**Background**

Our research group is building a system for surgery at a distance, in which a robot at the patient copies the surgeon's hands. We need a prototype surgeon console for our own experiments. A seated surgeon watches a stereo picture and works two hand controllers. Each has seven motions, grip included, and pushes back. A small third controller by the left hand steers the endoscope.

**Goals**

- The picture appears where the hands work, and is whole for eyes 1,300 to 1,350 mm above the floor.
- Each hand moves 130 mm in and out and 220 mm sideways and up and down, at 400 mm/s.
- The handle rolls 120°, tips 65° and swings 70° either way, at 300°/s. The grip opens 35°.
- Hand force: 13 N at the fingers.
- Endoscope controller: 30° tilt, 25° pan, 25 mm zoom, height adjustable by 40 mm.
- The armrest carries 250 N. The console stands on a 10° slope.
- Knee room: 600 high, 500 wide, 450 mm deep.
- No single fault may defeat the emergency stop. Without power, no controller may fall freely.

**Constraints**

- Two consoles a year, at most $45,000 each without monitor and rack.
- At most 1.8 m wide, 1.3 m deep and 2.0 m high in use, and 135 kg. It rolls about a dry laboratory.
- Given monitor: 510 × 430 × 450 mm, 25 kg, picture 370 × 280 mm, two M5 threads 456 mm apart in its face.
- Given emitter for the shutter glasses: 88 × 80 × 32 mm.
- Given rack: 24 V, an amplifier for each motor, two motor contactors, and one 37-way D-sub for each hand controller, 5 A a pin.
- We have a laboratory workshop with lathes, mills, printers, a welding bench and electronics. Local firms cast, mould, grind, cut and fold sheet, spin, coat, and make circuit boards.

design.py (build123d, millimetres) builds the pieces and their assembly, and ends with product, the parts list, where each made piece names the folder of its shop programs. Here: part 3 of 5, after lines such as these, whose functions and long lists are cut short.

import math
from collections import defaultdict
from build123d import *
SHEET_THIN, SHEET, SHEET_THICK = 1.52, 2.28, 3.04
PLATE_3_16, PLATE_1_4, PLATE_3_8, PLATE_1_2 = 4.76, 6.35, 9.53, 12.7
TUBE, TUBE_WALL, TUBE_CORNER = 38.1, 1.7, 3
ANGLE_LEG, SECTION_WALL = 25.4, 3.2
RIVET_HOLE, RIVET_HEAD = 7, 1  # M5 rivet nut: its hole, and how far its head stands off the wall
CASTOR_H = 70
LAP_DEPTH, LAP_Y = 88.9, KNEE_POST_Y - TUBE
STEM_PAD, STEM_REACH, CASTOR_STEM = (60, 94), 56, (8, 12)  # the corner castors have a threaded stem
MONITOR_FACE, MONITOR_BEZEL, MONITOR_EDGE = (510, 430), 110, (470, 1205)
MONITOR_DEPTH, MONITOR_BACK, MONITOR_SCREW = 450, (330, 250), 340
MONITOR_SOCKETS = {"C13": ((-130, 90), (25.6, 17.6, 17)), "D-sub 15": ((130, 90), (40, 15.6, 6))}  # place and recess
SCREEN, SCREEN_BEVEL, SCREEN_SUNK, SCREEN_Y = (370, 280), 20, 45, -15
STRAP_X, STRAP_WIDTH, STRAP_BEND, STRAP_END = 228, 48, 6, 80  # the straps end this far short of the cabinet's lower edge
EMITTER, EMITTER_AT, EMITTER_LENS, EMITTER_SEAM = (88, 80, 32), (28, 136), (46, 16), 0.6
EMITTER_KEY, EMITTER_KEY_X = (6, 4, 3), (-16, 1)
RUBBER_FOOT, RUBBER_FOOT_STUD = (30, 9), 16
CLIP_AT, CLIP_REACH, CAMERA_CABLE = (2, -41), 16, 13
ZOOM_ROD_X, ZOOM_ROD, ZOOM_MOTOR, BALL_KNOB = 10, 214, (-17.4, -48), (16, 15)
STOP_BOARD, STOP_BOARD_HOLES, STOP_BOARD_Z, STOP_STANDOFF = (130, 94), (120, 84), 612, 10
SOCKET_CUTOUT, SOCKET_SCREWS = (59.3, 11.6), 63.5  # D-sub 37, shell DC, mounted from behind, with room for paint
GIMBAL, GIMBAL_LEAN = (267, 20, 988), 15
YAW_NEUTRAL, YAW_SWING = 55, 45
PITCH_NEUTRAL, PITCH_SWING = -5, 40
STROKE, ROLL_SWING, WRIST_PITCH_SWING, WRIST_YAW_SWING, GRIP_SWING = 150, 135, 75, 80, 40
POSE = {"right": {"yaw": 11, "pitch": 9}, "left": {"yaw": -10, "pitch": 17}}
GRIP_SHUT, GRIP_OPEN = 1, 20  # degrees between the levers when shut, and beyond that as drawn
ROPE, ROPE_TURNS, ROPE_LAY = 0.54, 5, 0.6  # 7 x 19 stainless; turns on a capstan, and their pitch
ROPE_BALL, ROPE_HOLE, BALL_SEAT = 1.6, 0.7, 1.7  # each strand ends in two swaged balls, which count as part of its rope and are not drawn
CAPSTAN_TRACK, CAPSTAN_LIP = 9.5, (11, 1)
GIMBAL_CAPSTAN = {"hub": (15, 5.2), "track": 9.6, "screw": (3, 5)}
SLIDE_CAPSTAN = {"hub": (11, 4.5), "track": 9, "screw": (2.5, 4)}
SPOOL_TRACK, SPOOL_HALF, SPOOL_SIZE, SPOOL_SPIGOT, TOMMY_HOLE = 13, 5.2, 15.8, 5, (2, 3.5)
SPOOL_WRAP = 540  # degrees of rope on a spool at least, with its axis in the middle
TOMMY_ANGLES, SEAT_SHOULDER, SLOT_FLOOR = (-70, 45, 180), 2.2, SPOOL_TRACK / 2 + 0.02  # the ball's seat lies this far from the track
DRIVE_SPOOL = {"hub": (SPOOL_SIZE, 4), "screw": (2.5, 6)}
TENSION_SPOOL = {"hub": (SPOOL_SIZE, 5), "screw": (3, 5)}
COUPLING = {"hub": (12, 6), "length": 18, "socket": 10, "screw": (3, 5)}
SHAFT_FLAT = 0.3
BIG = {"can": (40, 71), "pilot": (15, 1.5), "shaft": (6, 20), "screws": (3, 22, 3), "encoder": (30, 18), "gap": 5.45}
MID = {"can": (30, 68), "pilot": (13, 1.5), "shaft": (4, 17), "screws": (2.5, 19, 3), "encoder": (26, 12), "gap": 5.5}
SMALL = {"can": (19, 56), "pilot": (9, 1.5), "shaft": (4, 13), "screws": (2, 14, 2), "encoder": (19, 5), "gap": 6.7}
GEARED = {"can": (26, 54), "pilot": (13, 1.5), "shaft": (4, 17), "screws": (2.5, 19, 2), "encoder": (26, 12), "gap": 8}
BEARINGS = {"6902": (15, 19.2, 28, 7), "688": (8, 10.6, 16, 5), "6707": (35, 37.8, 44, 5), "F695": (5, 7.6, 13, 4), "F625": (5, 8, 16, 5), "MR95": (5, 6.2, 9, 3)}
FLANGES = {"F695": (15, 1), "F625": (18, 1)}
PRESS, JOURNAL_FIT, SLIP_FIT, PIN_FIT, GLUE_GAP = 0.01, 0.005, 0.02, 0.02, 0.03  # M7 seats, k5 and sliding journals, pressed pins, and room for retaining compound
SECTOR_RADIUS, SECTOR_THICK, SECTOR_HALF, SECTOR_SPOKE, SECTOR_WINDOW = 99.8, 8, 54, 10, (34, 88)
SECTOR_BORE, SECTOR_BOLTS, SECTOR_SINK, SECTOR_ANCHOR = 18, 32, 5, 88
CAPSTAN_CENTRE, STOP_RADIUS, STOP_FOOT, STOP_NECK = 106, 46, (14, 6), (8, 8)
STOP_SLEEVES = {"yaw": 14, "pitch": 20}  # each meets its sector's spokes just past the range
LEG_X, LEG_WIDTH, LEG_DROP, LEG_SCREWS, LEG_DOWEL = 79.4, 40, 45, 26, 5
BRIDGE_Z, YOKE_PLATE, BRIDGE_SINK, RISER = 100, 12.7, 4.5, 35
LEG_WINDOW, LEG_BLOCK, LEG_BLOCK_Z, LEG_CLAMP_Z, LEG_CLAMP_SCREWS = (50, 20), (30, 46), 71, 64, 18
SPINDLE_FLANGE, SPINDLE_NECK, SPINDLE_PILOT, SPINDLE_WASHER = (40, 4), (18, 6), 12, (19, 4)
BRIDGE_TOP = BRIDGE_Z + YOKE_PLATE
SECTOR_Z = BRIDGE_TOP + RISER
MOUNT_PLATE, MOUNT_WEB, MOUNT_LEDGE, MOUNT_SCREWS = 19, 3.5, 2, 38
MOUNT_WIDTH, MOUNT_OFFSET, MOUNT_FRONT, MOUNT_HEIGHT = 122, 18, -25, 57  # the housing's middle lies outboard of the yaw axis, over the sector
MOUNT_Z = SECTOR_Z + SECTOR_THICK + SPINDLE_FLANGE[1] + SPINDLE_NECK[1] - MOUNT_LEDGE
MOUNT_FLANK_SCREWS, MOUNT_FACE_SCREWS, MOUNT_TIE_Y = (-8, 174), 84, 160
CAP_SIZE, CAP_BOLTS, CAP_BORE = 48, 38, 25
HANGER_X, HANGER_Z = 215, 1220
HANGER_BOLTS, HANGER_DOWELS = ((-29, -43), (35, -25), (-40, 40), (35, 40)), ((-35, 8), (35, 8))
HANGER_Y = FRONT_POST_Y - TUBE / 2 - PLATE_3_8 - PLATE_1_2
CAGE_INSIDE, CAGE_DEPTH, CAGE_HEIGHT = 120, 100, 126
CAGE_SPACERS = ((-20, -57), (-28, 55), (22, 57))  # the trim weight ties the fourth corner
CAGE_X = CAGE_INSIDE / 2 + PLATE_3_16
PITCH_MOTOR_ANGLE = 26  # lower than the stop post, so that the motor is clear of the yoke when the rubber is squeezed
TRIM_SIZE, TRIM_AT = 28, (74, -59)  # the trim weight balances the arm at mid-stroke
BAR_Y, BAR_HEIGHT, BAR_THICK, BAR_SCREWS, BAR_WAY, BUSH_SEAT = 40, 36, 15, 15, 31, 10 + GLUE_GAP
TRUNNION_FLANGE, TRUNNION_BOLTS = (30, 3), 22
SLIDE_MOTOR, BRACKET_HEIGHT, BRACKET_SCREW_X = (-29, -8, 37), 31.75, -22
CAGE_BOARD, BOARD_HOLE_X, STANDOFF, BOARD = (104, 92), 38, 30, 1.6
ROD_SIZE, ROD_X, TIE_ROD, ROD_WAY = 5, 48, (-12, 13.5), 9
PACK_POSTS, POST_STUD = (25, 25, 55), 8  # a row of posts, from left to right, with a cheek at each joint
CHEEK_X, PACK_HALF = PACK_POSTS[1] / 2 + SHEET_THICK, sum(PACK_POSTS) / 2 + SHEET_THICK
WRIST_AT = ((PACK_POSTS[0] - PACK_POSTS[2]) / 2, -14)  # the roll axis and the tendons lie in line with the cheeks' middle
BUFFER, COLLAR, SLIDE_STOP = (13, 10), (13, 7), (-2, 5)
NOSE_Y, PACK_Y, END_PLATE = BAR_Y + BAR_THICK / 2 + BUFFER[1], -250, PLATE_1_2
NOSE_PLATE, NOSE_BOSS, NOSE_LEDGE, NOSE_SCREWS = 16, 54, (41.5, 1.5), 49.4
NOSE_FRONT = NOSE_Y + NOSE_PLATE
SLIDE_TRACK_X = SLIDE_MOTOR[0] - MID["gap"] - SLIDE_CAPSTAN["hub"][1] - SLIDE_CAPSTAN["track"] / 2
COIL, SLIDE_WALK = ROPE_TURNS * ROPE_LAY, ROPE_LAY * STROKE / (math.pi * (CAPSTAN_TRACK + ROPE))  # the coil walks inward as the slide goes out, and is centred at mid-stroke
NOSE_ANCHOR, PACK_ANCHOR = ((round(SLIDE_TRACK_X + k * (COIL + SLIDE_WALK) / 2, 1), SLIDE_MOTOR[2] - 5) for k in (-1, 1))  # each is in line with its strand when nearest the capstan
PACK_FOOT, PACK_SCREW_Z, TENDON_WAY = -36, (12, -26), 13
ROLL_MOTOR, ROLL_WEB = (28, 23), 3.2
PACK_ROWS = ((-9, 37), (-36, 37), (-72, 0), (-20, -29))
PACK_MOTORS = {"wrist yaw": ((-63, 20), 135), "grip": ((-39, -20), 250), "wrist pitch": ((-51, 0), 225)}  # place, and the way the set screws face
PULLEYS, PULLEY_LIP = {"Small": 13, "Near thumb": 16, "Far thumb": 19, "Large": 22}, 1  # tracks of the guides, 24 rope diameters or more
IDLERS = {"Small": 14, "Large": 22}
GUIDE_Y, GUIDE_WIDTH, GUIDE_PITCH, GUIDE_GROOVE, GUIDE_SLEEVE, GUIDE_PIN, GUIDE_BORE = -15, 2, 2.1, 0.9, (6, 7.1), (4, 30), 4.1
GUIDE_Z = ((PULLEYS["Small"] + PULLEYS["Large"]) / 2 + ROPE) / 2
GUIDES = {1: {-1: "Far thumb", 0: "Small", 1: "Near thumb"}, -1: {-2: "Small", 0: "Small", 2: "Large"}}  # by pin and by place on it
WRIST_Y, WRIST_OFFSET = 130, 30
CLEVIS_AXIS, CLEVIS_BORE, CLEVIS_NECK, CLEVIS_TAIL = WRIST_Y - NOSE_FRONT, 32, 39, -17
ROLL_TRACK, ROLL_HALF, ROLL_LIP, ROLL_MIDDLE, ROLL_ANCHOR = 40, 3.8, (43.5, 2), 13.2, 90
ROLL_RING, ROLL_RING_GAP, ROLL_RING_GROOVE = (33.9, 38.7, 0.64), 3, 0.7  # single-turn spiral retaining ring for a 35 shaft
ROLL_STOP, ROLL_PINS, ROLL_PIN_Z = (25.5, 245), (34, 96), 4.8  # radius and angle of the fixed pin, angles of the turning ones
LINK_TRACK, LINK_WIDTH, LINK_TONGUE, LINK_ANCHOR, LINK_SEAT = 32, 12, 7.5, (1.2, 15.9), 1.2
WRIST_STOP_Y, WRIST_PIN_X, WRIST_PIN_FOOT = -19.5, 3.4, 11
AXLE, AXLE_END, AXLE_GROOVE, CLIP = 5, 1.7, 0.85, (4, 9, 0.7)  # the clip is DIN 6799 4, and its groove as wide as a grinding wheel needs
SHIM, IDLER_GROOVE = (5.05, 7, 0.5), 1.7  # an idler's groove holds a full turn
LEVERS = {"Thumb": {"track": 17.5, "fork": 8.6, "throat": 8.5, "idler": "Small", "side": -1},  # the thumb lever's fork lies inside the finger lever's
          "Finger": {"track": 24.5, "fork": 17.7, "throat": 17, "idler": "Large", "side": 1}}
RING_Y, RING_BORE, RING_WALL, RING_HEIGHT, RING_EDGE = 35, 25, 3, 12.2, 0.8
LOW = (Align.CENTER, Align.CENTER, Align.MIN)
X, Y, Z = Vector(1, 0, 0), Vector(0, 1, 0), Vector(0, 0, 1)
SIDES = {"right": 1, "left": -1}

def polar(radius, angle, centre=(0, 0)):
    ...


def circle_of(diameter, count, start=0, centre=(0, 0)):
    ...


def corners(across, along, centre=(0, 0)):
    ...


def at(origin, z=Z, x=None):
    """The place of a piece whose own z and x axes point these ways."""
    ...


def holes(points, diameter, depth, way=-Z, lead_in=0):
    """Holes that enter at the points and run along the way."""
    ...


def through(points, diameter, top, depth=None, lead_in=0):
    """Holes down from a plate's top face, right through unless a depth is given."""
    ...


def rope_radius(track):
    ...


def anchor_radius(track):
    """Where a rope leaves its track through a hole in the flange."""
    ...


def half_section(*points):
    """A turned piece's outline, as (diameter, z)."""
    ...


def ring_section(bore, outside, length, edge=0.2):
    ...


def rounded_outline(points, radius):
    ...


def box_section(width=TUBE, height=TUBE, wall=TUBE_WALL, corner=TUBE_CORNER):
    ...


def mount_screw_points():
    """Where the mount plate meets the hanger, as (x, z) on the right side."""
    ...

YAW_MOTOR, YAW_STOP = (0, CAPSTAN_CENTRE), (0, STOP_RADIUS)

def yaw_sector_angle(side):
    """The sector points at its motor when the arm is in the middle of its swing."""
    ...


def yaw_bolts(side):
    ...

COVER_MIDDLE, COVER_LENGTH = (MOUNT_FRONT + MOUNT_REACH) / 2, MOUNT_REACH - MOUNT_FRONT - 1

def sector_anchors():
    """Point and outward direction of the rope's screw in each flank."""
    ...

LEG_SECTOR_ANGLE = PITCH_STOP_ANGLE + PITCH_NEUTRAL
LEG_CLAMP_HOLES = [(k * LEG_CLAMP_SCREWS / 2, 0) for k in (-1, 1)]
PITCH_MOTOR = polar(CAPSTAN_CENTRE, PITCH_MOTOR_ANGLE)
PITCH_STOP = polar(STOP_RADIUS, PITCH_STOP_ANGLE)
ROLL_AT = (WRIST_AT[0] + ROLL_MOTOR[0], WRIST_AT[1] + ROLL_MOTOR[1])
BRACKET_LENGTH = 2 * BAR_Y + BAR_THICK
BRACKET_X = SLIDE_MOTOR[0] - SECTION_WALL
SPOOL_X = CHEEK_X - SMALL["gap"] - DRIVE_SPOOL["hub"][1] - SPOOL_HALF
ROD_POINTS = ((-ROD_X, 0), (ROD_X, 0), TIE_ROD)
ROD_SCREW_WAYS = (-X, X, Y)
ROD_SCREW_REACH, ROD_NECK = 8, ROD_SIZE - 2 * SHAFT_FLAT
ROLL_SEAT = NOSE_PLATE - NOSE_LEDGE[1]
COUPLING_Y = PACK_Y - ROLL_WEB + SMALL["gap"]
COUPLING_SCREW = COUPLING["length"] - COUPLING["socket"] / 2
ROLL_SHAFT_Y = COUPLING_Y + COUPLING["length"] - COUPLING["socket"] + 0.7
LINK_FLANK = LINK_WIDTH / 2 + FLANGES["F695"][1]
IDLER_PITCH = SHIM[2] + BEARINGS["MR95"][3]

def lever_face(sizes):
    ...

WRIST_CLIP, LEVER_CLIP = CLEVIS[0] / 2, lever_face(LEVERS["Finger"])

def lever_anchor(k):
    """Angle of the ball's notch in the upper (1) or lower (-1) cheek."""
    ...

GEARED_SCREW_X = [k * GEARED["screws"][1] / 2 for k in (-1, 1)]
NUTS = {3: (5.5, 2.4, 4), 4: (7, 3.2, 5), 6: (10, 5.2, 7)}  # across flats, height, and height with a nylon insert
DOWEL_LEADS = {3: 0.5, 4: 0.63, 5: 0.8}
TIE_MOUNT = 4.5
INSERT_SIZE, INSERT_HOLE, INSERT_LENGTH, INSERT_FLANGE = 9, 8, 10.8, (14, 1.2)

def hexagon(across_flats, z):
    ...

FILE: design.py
def make_nut(thread, locking=False):
    across_flats, height, overall = NUTS[thread]
    with BuildPart() as nut:
        extrude(hexagon(across_flats, 0), height)
        if locking:
            revolve(half_section((0, height), (0.94 * across_flats, height), (0.8 * across_flats, overall), (0, overall)))
        through([(0, 0)], thread, overall)
    return nut.part


def make_rivet_nut(length):
    end = RIVET_HEAD - length
    with BuildPart() as nut:
        revolve(half_section((5, end), (6.1, end), (6.9, end + 0.4), (6.9, 0), (10, 0), (10, RIVET_HEAD), (5.6, RIVET_HEAD), (5.6, end + 5.5), (5, end + 5.5)))
    return nut.part


def make_clinch_stud():
    with BuildPart() as stud:
        revolve(half_section((0, 0), (4, 0), (4, 11.5), (3.1, 12), (0, 12)))
    return stud.part


def make_jack_post():
    with BuildPart() as post:
        extrude(hexagon(5, 0), 4)
        with Locations((0, 0, -8)):
            Cylinder(1.5, 8, align=LOW)
        through([(0, 0)], 3, 4, 3.2)
    return post.part


def make_ring(bore, outside, length):
    with BuildPart() as ring:
        Cylinder(outside / 2, length, align=LOW)
        through([(0, 0)], bore, length)
    return ring.part


def make_stop_sleeve(axis):
    return make_ring(STOP_NECK[0], STOP_SLEEVES[axis], STOP_NECK[1])


def make_e_clip():
    groove, outside, thickness = CLIP
    with BuildPart() as clip:
        add(make_ring(*CLIP))
        with Locations((outside / 2, 0)):
            Box(outside, 0.8 * groove, thickness, align=LOW, mode=Mode.SUBTRACT)
    return clip.part


def make_retaining_ring():
    _, outside, thickness = ROLL_RING
    with BuildPart() as ring:
        add(make_ring(*ROLL_RING))
        with Locations((outside / 2, 0)):
            Box(outside, ROLL_RING_GAP, thickness, align=LOW, mode=Mode.SUBTRACT)
    return ring.part


def make_dowel(diameter, length):
    with BuildPart() as dowel:
        lead = DOWEL_LEADS[diameter]
        revolve(half_section((0, 0), (diameter - 2 * lead * math.tan(math.radians(15)), 0), (diameter, lead), (diameter, length), (0, length)))
        fillet(dowel.edges().filter_by(GeomType.CIRCLE).sort_by(Axis.Z)[-1], 0.08 * diameter)
    return dowel.part


def make_inner_ring(number):
    bore, ring, _, width = BEARINGS[number]
    return make_ring(bore, ring, width)


def make_outer_ring(number):
    _, ring, outside, width = BEARINGS[number]
    with BuildPart() as outer:
        revolve(ring_section(ring + 0.1, outside, width))
        if number in FLANGES:
            revolve(ring_section(outside - 1, *FLANGES[number]))
        for face, way in ((0, Z), (width, -Z)):  # the shields lie below the ring's faces
            holes([(0, 0, face)], 0.87 * outside, 0.3, way)
    return outer.part


def make_idler_bearing():
    bore, ring, _, width = BEARINGS["MR95"]
    with BuildPart() as bearing:
        add([make_outer_ring("MR95"), make_ring(bore, ring + 0.2, width)])
    return bearing.part


def make_ball_bush():
    with BuildPart() as bush:
        revolve(ring_section(ROD_SIZE + 0.04, 10, 15))
    return bush.part


def make_standoff(length, stud=6):
    with BuildPart() as standoff:
        extrude(hexagon(5.5, 0), length)
        with Locations((0, 0, -stud)):
            Cylinder(1.5, stud, align=LOW)
        through([(0, 0)], 3, length, 8)
    return standoff.part


def make_motor(motor):
    """The can, and the magnet inside the winding."""
    (can, length), (pilot, step), (shaft, _), (thread, circle, count) = motor["can"], motor["pilot"], motor["shaft"], motor["screws"]
    with BuildPart() as stator:
        revolve(half_section((0, -length), (can - 1, -length), (can, 0.5 - length), (can, -0.3), (can - 0.6, 0), (pilot - 0.04, 0), (pilot - 0.04, step), (shaft + 0.05, step),
                             (shaft + 0.05, 9 - length), (can - 9.6, 9 - length), (can - 9.6, -6), (can - 5, -6), (can - 5, 6 - length), (shaft + 0.05, 6 - length), (shaft + 0.05, 1 - length), (0, 1 - length)))
        through(circle_of(circle, count), thread, 0, 5)
    return stator.part


def make_rotor(motor):
    """The ironless winding on its shaft, which has a flat for the capstan's screw."""
    (can, length), (shaft, out) = motor["can"], motor["shaft"]
    with BuildPart() as rotor:
        revolve(half_section((0, 1.5 - length), (shaft - 0.02, 1.5 - length), (shaft - 0.02, 6.1 - length), (can - 5.6, 6.1 - length), (can - 5.6, -6.1), (can - 9, -6.1),
                             (can - 9, 8.5 - length), (shaft - 0.02, 8.5 - length), (shaft - 0.02, out - 0.3), (shaft - 0.6, out), (0, out)))
        with Locations((shaft - SHAFT_FLAT, 0, motor["gap"])):
            Box(shaft, shaft, 5, align=LOW, mode=Mode.SUBTRACT)
    return rotor.part


def make_encoder(motor):
    size, length = motor["encoder"]
    with BuildPart() as encoder:
        with Locations((0, 0, -motor["can"][1] - length)):
            Cylinder(size / 2, length, align=LOW)
        fillet(encoder.edges().group_by(Axis.Z)[0], 1.5)
    return encoder.part


def make_gimbal_motor():
    """Its encoder lies under a cap of the motor's own colour."""
    with BuildPart() as motor:
        add([make_motor(BIG), make_encoder(BIG)])
    return motor.part

def make_monitor():
    """The bezel's front is z = 0; the cabinet's foot is its +y side."""
    with BuildPart() as monitor:
        Box(*MONITOR_FACE, MONITOR_BEZEL, align=LOW)
        fillet(monitor.edges(), 10)
        with BuildSketch(Plane.XY.offset(MONITOR_BEZEL)):
            RectangleRounded(MONITOR_FACE[0] - 30, MONITOR_FACE[1] - 30, 20)
        with BuildSketch(Plane.XY.offset(MONITOR_DEPTH)):
            RectangleRounded(*MONITOR_BACK, 20)
        loft()
        for depth, bevel in ((0, SCREEN_BEVEL), (SCREEN_SUNK, 0)):
            with BuildSketch(Plane((0, SCREEN_Y, depth))):
                RectangleRounded(SCREEN[0] + 2 * bevel, SCREEN[1] + 2 * bevel, 12)
        loft(mode=Mode.SUBTRACT)
        add(make_screen(), mode=Mode.SUBTRACT)
        for centre, recess in MONITOR_SOCKETS.values():
            with Locations((*centre, MONITOR_DEPTH - recess[2])):
                Box(*recess, align=LOW, mode=Mode.SUBTRACT)
                with GridLocations(7, 0, 3, 1):
                    Box(2, 4, recess[2] - 1, align=LOW)
        holes([(side * STRAP_X, MONITOR_FACE[1] / 2 - MONITOR_SCREW, 0) for side in (-1, 1)], 5, 14, Z)
    return monitor.part


def make_screen():
    """The cathode-ray tube: face plate, funnel and neck."""
    with BuildPart() as screen:
        for depth, size in ((0, (410, 320)), (50, (410, 320)), (250, (70, 70)), (380, (44, 44))):
            with BuildSketch(Plane((0, SCREEN_Y, SCREEN_SUNK + depth))):
                RectangleRounded(*size, 20)
        loft(ruled=True)
    return screen.part


def make_emitter():
    with BuildPart() as case:
        Box(*EMITTER, align=LOW)
        fillet(case.edges().filter_by(Axis.Y), 4)
        with Locations(*[(side * EMITTER[0] / 2, 0, EMITTER[2] / 2) for side in (-1, 1)]):  # the seam between its two shells
            Box(2 * EMITTER_SEAM, EMITTER[1], EMITTER_SEAM, mode=Mode.SUBTRACT)
        with Locations(*[(x, EMITTER[1] / 2 - EMITTER_KEY[1], EMITTER[2]) for x in EMITTER_KEY_X]):
            Box(*EMITTER_KEY, align=LOW)
        add(make_emitter_lens(), mode=Mode.SUBTRACT)
    return case.part


def make_emitter_lens():
    with BuildPart() as lens:
        with BuildSketch(Plane.XZ.offset(EMITTER[1] / 2)):
            with Locations((0, EMITTER[2] / 2)):
                RectangleRounded(*EMITTER_LENS, 2)
        extrude(amount=-2)
    return lens.part


def make_wood_insert():
    with BuildPart() as insert:
        revolve(half_section((6, -INSERT_LENGTH), (INSERT_SIZE, -INSERT_LENGTH), (INSERT_SIZE, 0), (INSERT_FLANGE[0], 0), INSERT_FLANGE, (6, INSERT_FLANGE[1])))
    return insert.part


def make_tube_plug(width=TUBE, height=TUBE, wall=TUBE_WALL, corner=TUBE_CORNER):
    with BuildPart() as plug:
        with BuildSketch():
            RectangleRounded(width, height, corner)
        extrude(amount=3)
        extrude(box_section(width - 2 * wall, height - 2 * wall, 1.5, 2), -12)
    return plug.part


def make_rubber_foot():
    size, height = RUBBER_FOOT
    with BuildPart() as foot:
        revolve(half_section((0, -RUBBER_FOOT_STUD), (4, -RUBBER_FOOT_STUD), (5, 0.5 - RUBBER_FOOT_STUD), (5, 0), (size, 0), (size - 3, height), (0, height)))
    return foot.part


def make_ball_knob():
    size, height = BALL_KNOB
    with BuildPart() as knob:
        with Locations((0, 0, height - size / 2)):
            Sphere(size / 2)
        split(bisect_by=Plane.XY)
        holes([(0, 0, 0)], 4, 7.5, Z)
    return knob.part


CLIP_BAND = 1.3


def make_cable_clip():
    """The screw's axis is its z axis, and the cable lies along x."""
    eye = (CLIP_REACH, CAMERA_CABLE / 2 + CLIP_BAND)
    with BuildPart() as clip:
        with BuildSketch(Plane.YZ):
            with Locations((-8, 0)):
                Rectangle(CLIP_REACH + 8, 2 * CLIP_BAND, align=Align.MIN)
            with Locations(eye):
                Circle(eye[1])
                Circle(CAMERA_CABLE / 2, mode=Mode.SUBTRACT)
        extrude(amount=6.35, both=True)
        through([(0, 0)], 5.2, 2 * CLIP_BAND)
    return clip.part


def make_tie_mount():
    """The bundle lies along x, and the tie passes under the bridge."""
    with BuildPart() as mount:
        Box(19, 19, 1.5, align=LOW)
        Box(10, 6, TIE_MOUNT, align=LOW)
        with Locations((0, 0, 1.5)):
            Box(5.5, 6, 1.8, align=LOW, mode=Mode.SUBTRACT)
    return mount.part


def make_panel_socket():
    """D-sub 37: the flange seats on z = 0, the solder cups lie below."""
    with BuildPart() as socket:
        with BuildSketch():
            RectangleRounded(69.3, 12.5, 1)
        extrude(amount=1)
        with BuildSketch():
            Trapezoid(55, 8, 80)
        extrude(amount=7)
        with BuildSketch():
            RectangleRounded(55, 10.5, 2)
        extrude(amount=-6)
        through([(k * SOCKET_SCREWS / 2, 0) for k in (-1, 1)], 3.2, 1)
    return socket.part


CASTOR_WHEEL, CASTOR_TOP, CASTOR_BOLTS, CASTOR_TRAIL, CASTOR_HUB = (50, 20), (60, 60, 2), 48, 23, 25
CASTOR_AXLE = Location((-CASTOR_TRAIL, 0, CASTOR_WHEEL[0] / 2 - CASTOR_H), (90, 0, 0))


CASTOR_RACE = ((0, -14), (7.2, -14), (11.6, -12.2), (8, -12.2), (8, -5.6), (36.8, -5.6), (28.8, -2))  # king pin and upper race


def make_castor_plate():
    with BuildPart() as plate:
        with BuildSketch():
            RectangleRounded(*CASTOR_TOP[:2], 5)
        extrude(amount=-CASTOR_TOP[2])
        revolve(half_section(*CASTOR_RACE, (0, -2)))
        through(corners(CASTOR_BOLTS, CASTOR_BOLTS), 6.2, 0, CASTOR_TOP[2])
    return plate.part


def make_castor_stem():
    size, length = CASTOR_STEM
    with BuildPart() as stem:
        revolve(half_section(*CASTOR_RACE, (CASTOR_RACE[-1][0], 0), (size, 0), (size, length - 1), (size - 2, length), (0, length)))
    return stem.part


def make_castor_fork():
    with BuildPart() as fork:
        extrude(Plane.XZ * rounded_outline([(20, -10), (20, -19), (-24, -59), (-39, -10)], 4), CASTOR_HUB / 2 + 2, both=True)
        with Locations((0, 0, -12 - CASTOR_H / 2)):
            Box(100, CASTOR_HUB, CASTOR_H, mode=Mode.SUBTRACT)
        extrude(Plane.XZ * rounded_outline([(-30, -10), (-44, -13), (-71, -18), (-71, -21), (-44, -16), (-30, -13)], 1), CASTOR_HUB / 2 - 0.5, both=True)
        revolve(half_section((0, -10), (40, -10), (36.8, -6), (0, -6)))  # lower race
        through([(0, 0)], 8.2, 0, 13)
        with Locations(CASTOR_AXLE):
            Cylinder(3, CASTOR_HUB + 12)
    return fork.part


def make_castor_wheel():
    size, tread = CASTOR_WHEEL
    with BuildPart() as wheel:
        with Locations(CASTOR_AXLE):
            Cylinder(size / 2, tread)
            fillet(wheel.edges().filter_by(GeomType.CIRCLE), 3)
            with Locations((0, 0, -tread / 2), (0, 0, tread / 2)):
                Cylinder(size / 3, 12, mode=Mode.SUBTRACT)
            Cylinder(7.5, CASTOR_HUB - 0.4)
            Cylinder(3.1, CASTOR_HUB, mode=Mode.SUBTRACT)
    return wheel.part


BUTTON_RISE, BUTTON_TRAVEL, BUTTON_DEPTH, BUTTON_BLOCK, BUTTON_BLOCK_X = 39, 5, 47, (10, 38), 9.75


def make_button_body():
    with BuildPart() as body:
        revolve(half_section((0, -13), (22, -13), (22, 0), (29.5, 0), (29.5, 10), (27.5, 11), (18.3, 11), (18.3, 5), (0, 5)))
    return body.part


def make_button_head():
    with BuildPart() as head:
        revolve(half_section((0, 5 + BUTTON_TRAVEL), (18, 5 + BUTTON_TRAVEL), (18, 20), (38, 20), (40, 21), (40, BUTTON_RISE), (0, BUTTON_RISE)))
        fillet(head.edges().group_by(Axis.Z)[-1], 9)
    return head.part


def make_button_nut():
    with BuildPart() as nut:
        with Locations((0, 0, -PLATE_3_16 - 3)):
            Cylinder(14.5, 6)
            with PolarLocations(14.5, 12):
                Cylinder(1.5, 6, mode=Mode.SUBTRACT)
            Cylinder(11, 6, mode=Mode.SUBTRACT)
    return nut.part


def make_button_contacts():
    with BuildPart() as contacts:
        with BuildSketch(Plane.XY.offset(-13)):  # coupling on the body's end
            RectangleRounded(29.5, 29.5, 2)
        extrude(amount=-6)
        for side in (-1, 1):
            with Locations((side * BUTTON_BLOCK_X, 0, -BUTTON_DEPTH)):
                Box(*BUTTON_BLOCK, BUTTON_DEPTH - 19, align=LOW)
            for k in (-1, 1):  # the wires go in at each block's ends
                holes([(side * BUTTON_BLOCK_X, k * BUTTON_BLOCK[1] / 2, 8 - BUTTON_DEPTH)], 4.5, 8, -k * Y)
    return contacts.part


# ---------------------------------------------------------------- where each copy goes, and in which order

PLACES, BODIES = defaultdict(list), defaultdict(list, frame=[])
JOINS, JOINTS, STOPS, COUPLES, DRIVES, TOOLS, ROPES, HARNESSES = ([] for _ in range(8))


def point_in(frame, point):
    return [round(v, 4) for v in (frame * Pos(Vector(point))).position]


def way_in(frame, way):
    return [round(v, 6) for v in ((frame * Pos(Vector(way))).position - frame.position).normalized()]


class Bench:
    """A sub-assembly. Places and ways are given in its frame; copies go on its body."""

    def __init__(self, name, frame=Location(), body="frame"):
        self.name, self.frame, self.body, self.steps = name, frame, body, []

    def copy(self, piece, place, body=None):
        PLACES[piece].append(self.frame * place)
        BODIES[body or self.body].append(name := f"{piece}-{len(PLACES[piece])}")
        return name

    def step(self, names, way, travel):
        self.steps.append({"put": list(names), **({"from": way_in(self.frame, way), "travel": travel} if self.steps else {})})

    def put(self, piece, place, way=Z, travel=40, body=None, **joins):
        name = self.copy(piece, place, body)
        self.step([name], way, travel)
        JOINS.extend([name, other, kind] for kind, others in joins.items() for other in ([others] if isinstance(others, str) else others))
        return name

    def screws(self, piece, points, way, travel=30, body=None):
        names = [self.copy(piece, at(p, way), body) for p in points]
        self.step(names, way, travel)
        return names

    def rivet_nuts(self, piece, walls, way):
        """Sets one at each of the (point, copy) pairs."""
        names = self.screws(piece, [point for point, _ in walls], way, 20)
        JOINS.extend([name, wall, "crimp"] for name, (_, wall) in zip(names, walls))  # the neck folds behind the wall

    def tensioner(self, piece, point, out, proud):
        """A rope's screw, which stands this far out of its face, and its lock nut."""
        self.screws("Nut M3", [point], out, 15)
        self.screws(piece, [Vector(point) + out * proud], out, 15)

    def stop_post(self, foot, way, wall, screw, rubber):
        post = self.put("Stop post", at(foot, way), way)
        self.screws(screw, [Vector(foot) - way * wall], -way)
        self.put(rubber, at(Vector(foot) + way * STOP_FOOT[1], way), way, glue=post)

    def bearing(self, number, place, way, housing, shaft_body):
        """Presses a bearing into its housing, and gives its inner ring."""
        outer, inner = self.copy(f"Bearing {number} outer ring", place), self.copy(f"Bearing {number} inner ring", place, shaft_body)
        self.step([outer, inner], way, 25)
        JOINS.append([outer, housing, "press"])
        return inner

    def take(self, group, way, travel):
        first = not self.steps
        self.steps.append({"group": group.name, "steps": group.steps})
        self.steps.append({"put": ["@" + group.name], **({} if first else {"from": way_in(self.frame, way), "travel": travel})})

    def set_screw(self, drum, place, seat, body, z=None):
        """Locks a hub on a shaft or flat that lies this far from its axis."""
        size, length = drum["screw"]
        self.put(f"Set screw M{size}x{length}, thread lock", place * at((seat + length, 0, z or drum["hub"][1] / 2), X), Vector(way_in(place, X)), 10, body)

    def tension_spool(self, middle, out, screw_side, way, body):
        """Its track ends at the middle, and its hub faces out."""
        place = at(Vector(middle) + out * (SPOOL_HALF + TENSION_SPOOL["hub"][1]), -out, screw_side)
        self.put("Tension spool", place, way, 30, body)
        self.set_screw(TENSION_SPOOL, place, (SPOOL_SPIGOT - SLIP_FIT) / 2, body)

    def motor(self, use, face, way, first_hole, screw_side, web, axis, side_leads):
        """Screws a motor to a web and fixes its capstan, spool or coupling. Its rotor is a body of its own."""
        kind, motor, piece, hub, screw = MOTORS[use]
        face, place, turned, rotor_body = Vector(face), at(face, way, first_hole), at(face, way, screw_side), axis + " rotor"
        fixed = [self.copy(f"{kind} {part}", place) for part in (("motor",) if motor is BIG else ("motor", "encoder"))]
        self.step([*fixed, rotor := self.copy(f"{kind} rotor", turned, rotor_body)], -way, 30)
        seats = [Vector(point_in(place, (*p, web))) for p in circle_of(*motor["screws"][1:])]
        self.screws(screw, seats, way)
        drum = self.put(piece, turned * Pos(0, 0, motor["gap"]), way, 30, rotor_body)
        self.set_screw(hub, turned * Pos(0, 0, motor["gap"]), motor["shaft"][0] / 2 - SHAFT_FLAT, rotor_body)
        JOINTS.append({"name": rotor_body, "type": "hinge", "on": self.body, "moves": rotor_body, "at": point_in(self.frame, face), "axis": way_in(self.frame, way)})
        return {"stator": fixed[0], "rotor": rotor, "capstan": drum, "body": rotor_body, "leads": self.leads(fixed[-1], motor, face, way, first_hole, side_leads)}

    def gear_motor(self, face, way, first_hole, web, turned, body, side_leads):
        """Screws a camera motor to a web. Its shaft carries the next link, whose frame is given."""
        face, place = Vector(face), at(face, way, first_hole)
        parts = [self.copy("Camera motor", place), self.copy("Camera encoder", place), self.copy("Camera rotor", self.frame.inverse() * turned * at(face, way, Z), body)]
        self.step(parts, -way, 30)
        self.screws("Screw M2.5x6", [point_in(place, (x, 0, web)) for x in GEARED_SCREW_X], way, 15)
        return {"stator": parts[0], "rotor": parts[2], "leads": self.leads(parts[1], GEARED, face, way, first_hole, side_leads)}

    def leads(self, encoder, motor, face, way, row, side_leads):
        """The motor's and the encoder's leads are spliced to the harness where they leave the encoder"""
        tail, out = face - way * (motor["can"][1] + motor["encoder"][1]), -way
        if side_leads:
            tail, out = tail + way * (motor["encoder"][1] / 2) + side_leads * (motor["encoder"][0] / 2), side_leads
        return {"on": encoder, "by": "lead", "at": point_in(self.frame, tail), "out": way_in(self.frame, out), "row": way_in(self.frame, way.cross(out) if side_leads else row), "pitch": 1.5}


MOTORS = {
    "gimbal": ("Gimbal", BIG, "Gimbal capstan", GIMBAL_CAPSTAN, "Screw M3x8"),
    "slide": ("Slide", MID, "Capstan", SLIDE_CAPSTAN, "Screw M2.5x6"),
    "roll": ("Wrist", SMALL, "Roll coupling", COUPLING, "Screw M2x6"),
    "zoom": ("Zoom", GEARED, "Capstan", SLIDE_CAPSTAN, "Screw M2.5x6"),
    "tendon": ("Wrist", SMALL, "Drive spool", DRIVE_SPOOL, "Screw M2x6"),
}
# Both levers' motors turn with the wrist's pitch too, and the finger's with its yaw. The controller takes this out, and each couple names its own axis only
TENDONS_PASS = {"wrist yaw": "wrist pitch", "grip": "wrist yaw"}
CAPSTAN_R, SPOOL_R, SECTOR_R = rope_radius(CAPSTAN_TRACK), rope_radius(SPOOL_TRACK), rope_radius(2 * SECTOR_RADIUS)
SECTOR_WALK = ROPE_LAY * SECTOR_R / CAPSTAN_R / 360  # of the coil, for each degree of yaw or pitch
BALL_RISE = math.sqrt(ROPE_BALL ** 2 - ROPE_HOLE ** 2) / 2
SPREAD = (GRIP_SHUT + GRIP_OPEN) / 2


def wrap(body, frame, radius, start, end, z0=0, z1=None):
    """A rope's points round the frame's z axis."""
    count, sense = max(1, math.ceil(abs(end - start) / (90 if radius < 20 else 20))), math.copysign(90, end - start)
    turns = [(start + (end - start) * k / count, z0 + ((z0 if z1 is None else z1) - z0) * k / count) for k in range(count + 1)]
    return [[body, point_in(frame, (*polar(radius, a), z)), way_in(frame, polar(1, a + sense))] for a, z in turns]


def straight(body, place, point, way):
    return [[body, point_in(place, point), way_in(place, way)]]


def taut(before, after):
    """Two stretches of a rope, and the straight span between them."""
    (first, start, _), (second, end, _) = before[-1], after[0]
    way = (Vector(end) - Vector(start)).normalized()
    return before + straight(first, Pos(*start), way * 3, way) + straight(second, Pos(*end), way * -3, way) + after


def heading(start, start_radius, end, end_radius):
    """The way of a rope from one wheel to the next. A radius is negative where the rope goes round clockwise."""
    across, up = end[0] - start[0], end[1] - start[1]
    return math.degrees(math.atan2(up, across) - math.asin((end_radius - start_radius) / math.hypot(across, up))) % 360


def onto_capstan(motor, carrier, place, entry, sense):
    edge = sense * COIL / 2
    first = wrap(carrier, place, CAPSTAN_R, entry, entry + sense * 90, edge, 0.9 * edge)
    return first + wrap(motor["body"], place, CAPSTAN_R, entry + sense * 180, entry + sense * 180 * ROPE_TURNS, 0.8 * edge, 0)


def rope(*stretches):
    ROPES.append({"d": ROPE, "finish": "stainless steel", "through": [p for stretch in stretches for p in stretch]})

class Master:
    """One master arm. Both are built of the same pieces but for the mount plate; the mount and the yaw sector face outward."""

    def __init__(self, hand):
        self.hand, self.side, self.motors = hand, SIDES[hand], {}
        self.base = Pos(self.side * GIMBAL[0], *GIMBAL[1:]) * Rot(Y=-self.side * GIMBAL_LEAN)
        self.yoke = self.base * Rot(Z=POSE[hand]["yaw"])
        self.cage = self.yoke * Rot(X=POSE[hand]["pitch"])
        self.arm = self.cage * Pos(WRIST_AT[0], 0, WRIST_AT[1])
        self.wrist = self.arm * Pos(0, WRIST_Y, 0)
        self.pack = self.arm * Pos(0, PACK_Y - END_PLATE, 0)
        self.housing = self.base * Pos(self.side * MOUNT_OFFSET, 0, MOUNT_Z)
        self.bench = self.new("master", self.cage, "cage")
        self.build_cage()
        self.build_slide()
        self.build_nose()
        self.build_yoke()
        self.build_mount()
        self.list_axes()
        self.wind_ropes()
        self.string_wrist()

    def own(self, name):
        return name if name == "frame" else f"{self.hand} {name}"

    def new(self, name, frame, body):
        return Bench(self.own(name), frame, self.own(body))

    def fit_motor(self, bench, axis, *where, side_leads=None):
        self.motors[axis] = bench.motor(*where, self.own(axis), side_leads)

    def build_cage(self):
        b, under = self.bench, -BAR_HEIGHT / 2
        b.put("Slide motor bracket", at((BRACKET_X, BRACKET_LENGTH / 2, BAR_HEIGHT / 2), -Y, X))
        self.fit_motor(b, "slide", "slide", SLIDE_MOTOR, -X, -Z, Z, SECTION_WALL, side_leads=Y)
        self.bars = [b.put("Bush bar", at((0, k * BAR_Y + BAR_THICK / 2, 0), -Y, X), -Z) for k in (-1, 1)]
        b.screws("Screw M4x12", [(BRACKET_SCREW_X, k * BAR_Y, BAR_HEIGHT / 2 + SECTION_WALL) for k in (-1, 1)], Z)
        for k, bar in zip((-1, 1), self.bars):
            for x in (-ROD_X, ROD_X):
                b.put("Ball bush", at((x, k * BAR_Y + BAR_THICK / 2, 0), -Y), -Y, 25, glue=bar)  # retaining compound, cured on the rods
        posts = corners(2 * BOARD_HOLE_X, 2 * BAR_Y)
        b.screws("Standoff", [(*p, under) for p in posts], -Z)
        self.board = b.put("Cage board", Pos(0, 0, under - STANDOFF - BOARD), -Z)
        b.screws("Screw M3x8", [(*p, under - STANDOFF - BOARD) for p in posts], -Z)
        self.plates = [b.put("Cage plate", at((-CAGE_X, 0, 0), X, Y), -X)]
        self.spacers = b.screws("Cage spacer", [(-CAGE_INSIDE / 2, *p) for p in CAGE_SPACERS], X, 130)
        cheek = self.new("cage cheek", self.cage, "cage")
        self.plates.append(cheek.put("Cage plate", at((CAGE_INSIDE / 2, 0, 0), X, Y)))
        cheek.stop_post((CAGE_X, *PITCH_STOP), X, PLATE_3_16, "Screw M5x12, thread lock", "Pitch stop sleeve")
        self.fit_motor(cheek, "pitch", "gimbal", (CAGE_INSIDE / 2, *PITCH_MOTOR), X, Z, Y, PLATE_3_16)
        b.take(cheek, X, 110)
        for k in (-1, 1):
            b.screws("Screw M4x12", [(k * CAGE_X, *p) for p in CAGE_SPACERS], k * X)
            b.screws("Screw M3x10", [(k * CAGE_X, *p) for p in corners(2 * BAR_Y, BAR_SCREWS)], k * X)
        self.trunnions = {}
        for k in (-1, 1):
            self.trunnions[k] = b.put("Trunnion", at((k * CAGE_X, 0, 0), k * X, k * Y), k * X)
            b.screws("Screw M3x8", [(k * (CAGE_X + TRUNNION_FLANGE[1]), *p) for p in circle_of(TRUNNION_BOLTS, 3, 90)], k * X)

    def rod_screws(self, bench, place, thick):
        for point, out in zip(ROD_POINTS, ROD_SCREW_WAYS):
            bench.screws("Set screw M3x4, thread lock", [point_in(place, Vector(*point, thick / 2) + out * (ROD_NECK / 2 + 4))], Vector(way_in(place, out)), 15, self.own("slide"))

    def build_tendon_drive(self):
        b, (left, middle, right) = self.new("tendon drive", self.pack, "slide"), PACK_POSTS
        cheeks = [b.put("Motor cheek", at((middle / 2, 0, 0), X, Y))]
        for axis, (centre, facing) in PACK_MOTORS.items():
            screw_side = Vector(0, *polar(1, facing))
            self.fit_motor(b, axis, "tendon", (CHEEK_X, *centre), -X, Z, screw_side, SHEET_THICK)
            b.tension_spool((SPOOL_X, *centre), -X, screw_side, -X, self.motors[axis]["body"])
        self.posts = b.screws("Long pack post", [(CHEEK_X, *p) for p in PACK_ROWS], X)
        b.step([b.copy("Pack post", at((-middle / 2, *p), X)) for p in PACK_ROWS], -X, 30)
        cheeks.append(b.put("Bearing cheek", at((-CHEEK_X, 0, 0), X, Y), -X))
        b.step([b.copy("Pack post", at((-CHEEK_X - left, *p), X)) for p in PACK_ROWS], -X, 30)
        for axis, (centre, _) in PACK_MOTORS.items():
            ring = b.bearing("F625", at((-CHEEK_X - FLANGES["F625"][1], *centre), X), -X, cheeks[1], self.motors[axis]["body"])
            JOINS.append([ring, self.motors[axis]["capstan"], "glue"])  # retaining compound that lets go by hand
        for k, row in GUIDES.items():
            last = max(row)
            for j in range(-last, last + 1):
                b.put(f"{row[j]} guide" if j in row else "Guide ring", at((j * GUIDE_PITCH - GUIDE_WIDTH / 2, GUIDE_Y, k * GUIDE_Z), X), Y)
            for j in (-1, 1):
                b.put("Guide sleeve" if last == 2 else "Long guide sleeve", at((j * ((last + 0.5) * GUIDE_PITCH + 0.05), GUIDE_Y, k * GUIDE_Z), j * X), Y)
            b.put("Dowel 4x30", at((GUIDE_PIN[1] / 2, GUIDE_Y, k * GUIDE_Z), -X), -X, press=cheeks)
        b.put("Pack side", at((-CHEEK_X - left - SHEET_THICK, 0, 0), X, Y), -X)
        b.screws("Lock nut M3", [(-CHEEK_X - left - SHEET_THICK, *p) for p in PACK_ROWS], -X)
        b.put("Pack side", at((CHEEK_X + right, 0, 0), X, Y), X)
        b.screws("Button screw M3x8", [(CHEEK_X + right + SHEET_THICK, *p) for p in PACK_ROWS], X)
        return b

    def build_slide(self):
        pack, place, (x, z) = self.new("motor pack", self.cage, "slide"), at((0, PACK_Y, 0), -Y, X), ROLL_AT
        self.pack_plate = pack.put("Pack plate", place)
        self.fit_motor(pack, "roll", "roll", (x, PACK_Y - ROLL_WEB, z), Y, Z, Z, ROLL_WEB, side_leads=Vector(1, 0, 1).normalized())
        pack.tensioner("Vented screw", (PACK_ANCHOR[0], PACK_Y - END_PLATE, PACK_ANCHOR[1]), -Y, 4)  # the rope passes through it and ends in a ball
        pack.put("Roll shaft", at((x, ROLL_SHAFT_Y, z), Y), Y, body=self.motors["roll"]["body"])
        pack.set_screw(COUPLING, at((x, COUPLING_Y, z), Y, Z), (SPOOL_SPIGOT - SLIP_FIT) / 2, self.motors["roll"]["body"], COUPLING_SCREW)
        pack.screws("Nut M4", [(SLIDE_STOP[0], PACK_Y, SLIDE_STOP[1])], Y)
        screw, = pack.screws("Stop screw", [(SLIDE_STOP[0], -NOSE_Y - STROKE - 4, SLIDE_STOP[1])], Y, 60)
        pack.screws("Slide rod", [(x, PACK_Y - END_PLATE, z) for x, z in ROD_POINTS], Y)
        self.rod_screws(pack, place, END_PLATE)
        pack.take(self.build_tendon_drive(), -Y, 70)
        for k in (-1, 1):
            pack.screws("Screw M3x10", [(k * (PACK_HALF + SHEET_THICK), PACK_Y - END_PLATE / 2, z) for z in PACK_SCREW_Z], k * X)
        pad = self.bench.put("Stop pad", at((SLIDE_STOP[0], -NOSE_Y, SLIDE_STOP[1]), Y), -Y, glue=self.bars[0])
        self.bench.take(pack, -Y, 200)
        # The hinges' stops lie past their ranges, and serve to home the encoders: yaw at 45.3 and pitch at 41.5 degrees from neutral, roll at 142, wrist pitch at 78.
        # The levers stop on the clevis and on each other. Only the slide's stops, at the very ends of its range, are listed
        STOPS.append({"joint": self.own("slide"), "at": STROKE, "between": [screw, pad]})

    def build_handle(self):
        handle, clevis = self.new("handle", self.wrist, "wrist link"), self.own("clevis")
        link = handle.put("Wrist link", Location())
        for k in (-1, 1):
            handle.put("Dowel 3x10", at((k * WRIST_PIN_X, 0, k * WRIST_PIN_FOOT), k * Z), k * Z, press=link)
        handle.bearing("F695", at((-LINK_FLANK, 0, 0), X), -X, link, clevis)
        handle.put("Wrist sleeve", at((BEARINGS["F695"][3] - LINK_FLANK, 0, 0), X), X, body=clevis)
        handle.bearing("F695", at((LINK_FLANK, 0, 0), -X), X, link, clevis)
        for name, sizes in LEVERS.items():
            side, body = sizes["side"], name.lower() + " lever"
            fork = self.new(body, self.wrist * Pos(0, WRIST_OFFSET, 0) * Rot(Z=-side * SPREAD) * Rot(Y=90 - 90 * side), body)
            ring = fork.put(name + " lever", Location())
            for k in (-1, 1):
                fork.bearing("F695", at((0, 0, k * lever_face(sizes)), -k * Z), k * Z, ring, handle.body)
                handle.put("Shim ring", at((0, WRIST_OFFSET, k * (sizes["fork"] / 2 - SHIM[2] - 0.03)), k * Z), k * Z)
            handle.take(fork, Y, 80)
            if side < 0:
                TOOLS.append({"on": ring, "at": point_in(fork.frame, (RING_WALL, RING_Y, 0)), "payload_kg": 0.1})
        handle.put("Lever axle", Pos(0, WRIST_OFFSET, 0))
        for k in (-1, 1):
            handle.put("E-clip", at((0, WRIST_OFFSET, k * LEVER_CLIP), k * Z), -X, 15)
        return handle

    def build_wrist(self):
        wrist, place = self.new("wrist", self.wrist, "clevis"), at((0, -CLEVIS_AXIS, 0), Y, X)
        self.clevis = wrist.put("Clevis", place)
        for angle in ROLL_PINS:
            out = Vector(polar(1, -angle))
            wrist.put("Dowel 3x10", place * at(out * (CLEVIS_BORE / 2 + 0.2) + Z * ROLL_PIN_Z, out), Vector(way_in(place, out)), press=self.clevis)
        wrist.take(self.build_handle(), Y, 40)
        for hand, k in SIDES.items():
            for n, size in enumerate(IDLERS):
                wrist.put("Shim ring", at((k * (LINK_FLANK + n * IDLER_PITCH), 0, 0), k * X))
                idler = self.new(f"{size.lower()} idler, {hand}", self.wrist * at((k * (LINK_FLANK + n * IDLER_PITCH + SHIM[2]), 0, 0), k * X), "clevis")
                wheel = idler.put(size + " idler", Location())
                idler.put("Bearing MR95", Location(), Z, 25, press=wheel)
                wrist.take(idler, Z, 40)
            wrist.put("Idler spacer", at((k * (LINK_FLANK + len(IDLERS) * IDLER_PITCH), 0, 0), k * X))
        for y in (0, WRIST_STOP_Y):  # the link's pins stop on the second axle
            wrist.put("Wrist axle", at((0, y, 0), X), X, 50)
            for k in (-1, 1):
                wrist.put("E-clip", at((k * WRIST_CLIP, y, 0), k * X, Z), -Z, 15)
        return wrist

    def build_nose(self):
        b, nose, place = self.bench, self.new("nose", self.cage, "slide"), at((0, NOSE_FRONT, 0), -Y, X)
        (x, z), shaft, clevis, seat = ROLL_MOTOR, self.motors["roll"]["body"], self.own("clevis"), NOSE_FRONT - ROLL_SEAT
        plate = nose.put("Nose plate", place)
        nose.put("Dowel 3x16", place * at((*polar(*ROLL_STOP, WRIST_AT), 9), -Z), Y, press=plate)
        buffers = [nose.put("Buffer", at((k * ROD_X, NOSE_Y, 0), -Y), -Y, glue=plate) for k in (-1, 1)]
        nose.tensioner("Vented screw", (NOSE_ANCHOR[0], NOSE_FRONT, NOSE_ANCHOR[1]), Y, 4)
        nose.frame = self.arm
        rings = [nose.bearing("6707", at((0, seat, 0), Y), Y, plate, clevis)]
        nose.put("Roll spacer", at((0, seat + BEARINGS["6707"][3], 0), Y), Y)
        rings.append(nose.bearing("6707", at((0, NOSE_FRONT, 0), -Y), Y, plate, clevis))
        nose.screws("Flanged screw M3x8", [(k * NOSE_SCREWS / 2, NOSE_FRONT, 0) for k in (-1, 1)], Y)
        for y, out in ((NOSE_Y, -Y), (NOSE_FRONT, Y)):
            nose.bearing("F695", at(Vector(x, y, z) + out * FLANGES["F695"][1], -out), out, plate, shaft)
        nose.take(self.build_wrist(), Y, 40)
        JOINS.extend([self.clevis, ring, "glue"] for ring in rings)  # retaining compound that lets go by hand
        nose.put("Retaining ring", at((0, seat, 0), -Y), -Y, 20, clevis)
        b.take(nose, Y, 60)
        self.rod_screws(b, place, NOSE_PLATE)
        for out in (-Y, Y):
            b.tension_spool((ROLL_AT[0], NOSE_FRONT + ROLL_MIDDLE, ROLL_AT[1]), out, X, Y, shaft)
        b.put("Trim weight", at((-CAGE_INSIDE / 2, *TRIM_AT), X), -Z)
        for k in (-1, 1):
            b.screws("Screw M5x16", [(k * CAGE_X, *TRIM_AT)], k * X)
        STOPS.append({"joint": self.own("slide"), "at": 0, "between": [buffers[1], self.bars[1]]})

    def sector(self, bench, place):
        bench.put("Sector", place, Vector(way_in(place, Z)))
        for point, out in sector_anchors():  # the rope's ends wind on these screws
            bench.tensioner("Tension screw", point_in(place, point), Vector(way_in(place, out)), 6)

    def build_yoke(self):
        b, outside = self.bench, LEG_X + YOKE_PLATE
        b.frame, b.body = self.yoke, self.own("yoke")
        self.sectors = {"pitch": at((LEG_X, 0, 0), -X, Vector(0, *polar(1, LEG_SECTOR_ANGLE))), "yaw": Pos(0, 0, SECTOR_Z) * Rot(Z=yaw_sector_angle(self.side))}
        self.legs = {}
        for k in (-1, 1):
            leg = self.new(f"yoke leg {(k + 3) // 2}", self.yoke, "yoke")
            self.legs[k] = leg.put("Yoke leg", at((k * LEG_X, 0, 0), k * X, k * Y))
            JOINS.append([leg.bearing("688", at((k * outside, 0, 0), -k * X), k * X, self.legs[k], self.own("cage")), self.trunnions[k], "press"])
            leg.put("Dowel 5x20", Pos(k * (LEG_X + YOKE_PLATE / 2), 0, BRIDGE_Z - 9), Z, press=self.legs[k])
            if k > 0:
                self.sector(leg, self.sectors["pitch"])
                leg.screws("Screw M3x10", [point_in(self.sectors["pitch"], (*p, SECTOR_THICK - SECTOR_SINK)) for p in circle_of(SECTOR_BOLTS, 4, 45)], -X)
            else:
                edge = at((k * (LEG_X + YOKE_PLATE / 2), -LEG_WIDTH / 2, LEG_CLAMP_Z), -Y, X)
                leg.put("Leg block", edge, -Y)
                leg.put("Leg clamp", edge * Pos(0, 0, (LEG_WINDOW[1] - LEG_WIDTH) / 2 - PLATE_1_4), k * X)
                leg.screws("Screw M3x25", [point_in(edge, (*p, PLATE_3_8)) for p in LEG_CLAMP_HOLES], -Y)
            b.take(leg, k * X, 50)
            b.put("Flanged screw M4x12, thread lock", at((k * outside, 0, 0), k * X), k * X, body=self.own("cage"))
        head = self.new("yoke head", self.yoke, "yoke")
        self.bridge = head.put("Yoke bridge", Pos(0, 0, BRIDGE_Z))
        self.riser = head.put("Yaw riser", Pos(0, 0, -RISER) * self.sectors["yaw"])
        head.screws("Screw M3x20", [(*p, BRIDGE_Z) for p in yaw_bolts(self.side)], -Z)
        b.take(head, Z, 40)
        b.screws("Screw M4x16", [(*p, BRIDGE_TOP - BRIDGE_SINK) for p in corners(2 * LEG_X + YOKE_PLATE, LEG_SCREWS)], Z)
        self.sector(b, self.sectors["yaw"])
        self.spindle = b.put("Yaw spindle", Pos(0, 0, SECTOR_THICK) * self.sectors["yaw"])
        b.screws("Screw M3x20", [(*p, SECTOR_Z + SECTOR_THICK + SPINDLE_FLANGE[1]) for p in yaw_bolts(self.side)], Z)

    def build_mount(self):
        b, mount, top, seat = self.bench, self.new("mount", self.base, "frame"), MOUNT_Z + MOUNT_PLATE, MOUNT_Z + MOUNT_LEDGE
        self.mount = mount.put(f"{self.hand.title()} mount plate", Pos(0, 0, MOUNT_Z))
        rings = [mount.bearing("6902", Pos(0, 0, seat), Z, self.mount, b.body)]
        mount.put("Outer spacer", between := Pos(0, 0, seat + BEARINGS["6902"][3]))
        mount.put("Inner spacer", between, body=b.body)
        rings.append(mount.bearing("6902", at((0, 0, top), -Z), Z, self.mount, b.body))
        mount.put("Bearing cap", Pos(0, 0, top))
        mount.screws("Screw M3x8", [(*p, top + SHEET) for p in circle_of(CAP_BOLTS, 3, 90)], Z)
        mount.stop_post((*YAW_STOP, MOUNT_Z), -Z, MOUNT_PLATE, "Screw M5x25, thread lock", "Stop sleeve")
        self.fit_motor(mount, "yaw", "gimbal", (*YAW_MOTOR, MOUNT_Z + MOUNT_WEB), -Z, Y, self.side * X, MOUNT_WEB, side_leads=-Y)
        b.take(mount, Z, 60)
        JOINS.extend([ring, self.spindle, "press"] for ring in rings)
        b.put("Spindle washer", Pos(0, 0, top))
        b.screws("Screw M6x16, thread lock", [(0, 0, top + SPINDLE_WASHER[1])], Z)
        b.frame, b.body = Location(), "frame"
        self.hanger = b.put("Hanger", at((self.side * HANGER_X, HANGER_Y + PLATE_1_2 * (self.side > 0), HANGER_Z), -self.side * Y, self.side * X), Y)
        b.screws("Screw M6x25", [(self.side * (HANGER_X + x), HANGER_Y + PLATE_1_2, HANGER_Z + z) for x, z in mount_screw_points()], Y)

    def hang_on(self, console):
        """The cover goes on last, as the two lower bolts lie behind it."""
        console.take(self.bench, -Y, 450)
        console.screws("Screw M6x20", [(self.side * (HANGER_X + x), HANGER_Y, HANGER_Z + z) for x, z in HANGER_BOLTS], -Y)
        console.frame = self.housing
        self.cover = console.put("Mount cover", at((0, COVER_MIDDLE, 0), Z, Y), -Y, 240)
        for k in (-1, 1):
            console.screws("Screw M4x10", [(k * (MOUNT_WIDTH / 2 + SHEET), y, MOUNT_PLATE / 2) for y in MOUNT_FLANK_SCREWS], k * X, 15)
        console.put("Mount face", at((0, MOUNT_FRONT, 0), -Y, X), -Y)
        console.screws("Screw M4x10", [(k * MOUNT_FACE_SCREWS / 2, MOUNT_FRONT - SHEET_THICK, MOUNT_PLATE / 2) for k in (-1, 1)], -Y)
        console.frame = Location()

    def list_axes(self):
        """Rated is the motor's lasting torque through the rope's ratio; peak is the amplifier's limit.
        The wrist holds the hand's full force without end, and so do yaw and pitch up to mid-stroke; at full reach it takes three quarters of their peak."""
        yaw, pitch = self.side * YAW_NEUTRAL - POSE[self.hand]["yaw"], PITCH_NEUTRAL - POSE[self.hand]["pitch"]
        levers, sector = self.wrist * Pos(0, WRIST_OFFSET, 0), SECTOR_R / CAPSTAN_R
        roll, link, thumb, finger = (rope_radius(track) / SPOOL_R for track in (ROLL_TRACK, LINK_TRACK, LEVERS["Thumb"]["track"], LEVERS["Finger"]["track"]))
        for axis, on, moves, frame, way, ends, ratio, rated, peak, speed in (
            ("yaw", "frame", "yoke", self.yoke * Pos(0, 0, MOUNT_Z + MOUNT_PLATE / 2), Z, (yaw - YAW_SWING, yaw + YAW_SWING), sector, 3.6, 7.3, 180),
            ("pitch", "yoke", "cage", self.yoke, X, (pitch - PITCH_SWING, pitch + PITCH_SWING), sector, 3.6, 7.3, 180),
            ("slide", "cage", "slide", self.cage, Y, (0, STROKE), -math.degrees(1 / CAPSTAN_R), 17, 26, 500),
            ("roll", "slide", "clevis", self.arm * Pos(0, NOSE_FRONT - ROLL_SEAT / 2, 0), Y, (-ROLL_SWING, ROLL_SWING), roll, 1.19, 1.65, 360),
            ("wrist pitch", "clevis", "wrist link", self.wrist, X, (-WRIST_PITCH_SWING, WRIST_PITCH_SWING), -link, 0.96, 1.32, 360),
            ("wrist yaw", "wrist link", "thumb lever", levers, Z, (-WRIST_YAW_SWING, WRIST_YAW_SWING), thumb, 0.53, 0.73, 360),
            ("grip", "thumb lever", "finger lever", levers, -Z, (-GRIP_OPEN, GRIP_SWING - GRIP_OPEN), -finger, 0.73, 1.01, 160),
        ):
            name, motor = self.own(axis), self.motors[axis]
            JOINTS.append({"name": name, "type": "slide" if axis == "slide" else "hinge", "on": self.own(on), "moves": self.own(moves),
                           "at": point_in(frame, (0, 0, 0)), "axis": way_in(frame, way), "range": list(ends)})
            COUPLES.append({"follows": motor["body"], "drive": name, "ratio": round(ratio, 3), "cable": True})
            DRIVES.append({"joint": name, "by": [motor["stator"], motor["rotor"]], "rated": rated, "peak": peak, "speed": speed, "brake": False})
            if axis in TENDONS_PASS:
                DRIVES[-1]["with"] = self.own(TENDONS_PASS[axis])

    def wind_ropes(self):
        """Yaw, pitch and slide. Each rope is listed as two halves, from its anchors to the middle of its turns on the capstan.
        A coil is wound so that it lies in the middle of its track when the axis is in the middle of its range."""
        frame, yoke, cage, slide = (self.own(body) for body in ("frame", "yoke", "cage", "slide"))

        for j in (1, -1):
            for axis, carrier, angle in (("yaw", frame, self.side * YAW_NEUTRAL - POSE[self.hand]["yaw"]), ("pitch", cage, LEG_SECTOR_ANGLE - PITCH_MOTOR_ANGLE - POSE[self.hand]["pitch"])):
                sector, end = self.yoke * self.sectors[axis] * Pos(0, 0, SECTOR_THICK / 2), j * (SECTOR_HALF + 4)
                rope(wrap(yoke, sector, SECTOR_R, end, angle + j * 8, end * SECTOR_WALK + j * COIL / 2, angle * SECTOR_WALK + j * COIL / 2),
                     onto_capstan(self.motors[axis], carrier, sector * Rot(Z=angle) * Pos(CAPSTAN_CENTRE, 0, angle * SECTOR_WALK), 180 + j * 8, j))
            (x, z), y = (NOSE_ANCHOR, NOSE_FRONT - 6) if j > 0 else (PACK_ANCHOR, PACK_Y - END_PLATE + 6)
            rope(straight(slide, self.cage, (x, y, z), -j * Y), onto_capstan(self.motors["slide"], cage, self.cage * at((SLIDE_TRACK_X - SLIDE_WALK / 2, *SLIDE_MOTOR[1:]), X, Y), -90, -j))

    def string_wrist(self):
        """Each of the four loops is two strands, listed from ball to ball. A lever's strands pass the pitch axis on opposite sides,
        each with a full turn round its idler: what one takes up as the wrist pitches, the other gives.
        All balls are swaged in the open: a strand is hooked or threaded at the wrist, led back between the guides, and dropped into its spool's seat."""
        slide, clevis, link = self.own("slide"), self.own("clevis"), self.own("wrist link")

        def onto_spool(axis, place, entry, sense, start, facing):
            """Winds outward from the start to the hub on that side, and goes along the slot to the seat."""
            rotor, side = self.motors[axis]["body"], math.copysign(1, start)
            edge, anchor = side * (SPOOL_HALF - ROPE), facing - side * 90
            sweep = SPOOL_WRAP + (sense * (anchor - entry) - SPOOL_WRAP) % 360
            slot = [straight(rotor, place, (*polar(SPOOL_R, anchor), side * (SPOOL_HALF + z)), side * Z)[0] for z in (0.3, SEAT_SHOULDER)]
            start = side * min(abs(start), abs(edge) - ROPE_LAY * sweep / 360)
            return wrap(slide, place, SPOOL_R, entry, entry + sense * 90, start) + wrap(rotor, place, SPOOL_R, entry + sense * 180, entry + sense * (sweep - 8), start, edge) + slot

        def into_pack(axis, pin, slot, j):
            """Round a guide on the upper (1) or lower (-1) pin, and on to the spool."""
            spool, facing = PACK_MOTORS[axis]
            centre, radius = (GUIDE_Y, pin * GUIDE_Z), rope_radius(PULLEYS[GUIDES[pin][slot]])
            way = heading(centre, -pin * radius, spool, j * SPOOL_R)
            return (wrap(slide, self.pack * at((slot * GUIDE_PITCH, *centre), X, Y), radius, 180 + 90 * pin, way + 90 * pin)
                    + onto_spool(axis, self.pack * at((SPOOL_X, *spool), X, Y), way - 90 * j, j, math.copysign(SPOOL_HALF, slot or -j), facing))

        for j in (1, -1):
            drum, radius = self.arm * at((0, NOSE_FRONT + ROLL_MIDDLE, 0), -Y, X), rope_radius(ROLL_TRACK)
            leave = ROLL_ANCHOR + j * (180 + (j * (heading((0, 0), j * radius, ROLL_MOTOR, j * SPOOL_R) - ROLL_ANCHOR) + 90) % 360)
            rope(*(straight(clevis, drum, (*polar(anchor_radius(ROLL_TRACK), ROLL_ANCHOR), j * (ROLL_HALF + z)), -j * Z) for z in (ROLL_LIP[1] + BALL_RISE, 0.3)),
                 wrap(clevis, drum, radius, ROLL_ANCHOR + 3 * j, leave - j * (ROLL_SWING + 5), j * (ROLL_HALF - ROPE), j * (ROLL_HALF - 0.8)),
                 wrap(slide, drum, radius, leave - j * 60, leave, j * (ROLL_HALF - 0.9)),
                 onto_spool("roll", drum * Pos(*ROLL_MOTOR), leave, j, j * (ROLL_HALF - 0.9), 0))
            x, y = -j * LINK_ANCHOR[0], LINK_ANCHOR[1]
            hub = self.wrist * at((x, 0, 0), j * X, Y)
            rope(*(straight(link, self.wrist, (x, y, j * z), j * Z) for z in (-LINK_SEAT - BALL_RISE, LINK_TONGUE / 2)),
                 taut(wrap(clevis, hub, rope_radius(LINK_TRACK), 90, 92), into_pack("wrist pitch", j, 0, j)))
            for (name, sizes), axis, slot in zip(LEVERS.items(), ("wrist yaw", "grip"), (1, 2)):
                side, radius, level = sizes["side"], rope_radius(sizes["track"]), rope_radius(IDLERS[sizes["idler"]])
                drum, idler, anchor = self.wrist * Pos(0, WRIST_OFFSET, j * level), self.wrist * at((j * radius, 0, 0), j * X, Y), lever_anchor(j) - side * SPREAD
                rope(wrap(self.own(name.lower() + " lever"), drum, radius, anchor, anchor - 20 * j), wrap(link, drum, radius, anchor - 105 * j, 90 - 90 * j),
                     wrap(link, idler, level, 90, 230, ROPE_LAY / 2, 0), taut(wrap(clevis, idler, level, 310, 450, 0, -ROPE_LAY / 2), into_pack(axis, -side, j * slot, j)))


STOP_BOARD_PLACE = at((0, LAP_Y + TUBE / 2, STOP_BOARD_Z), Y, -X)
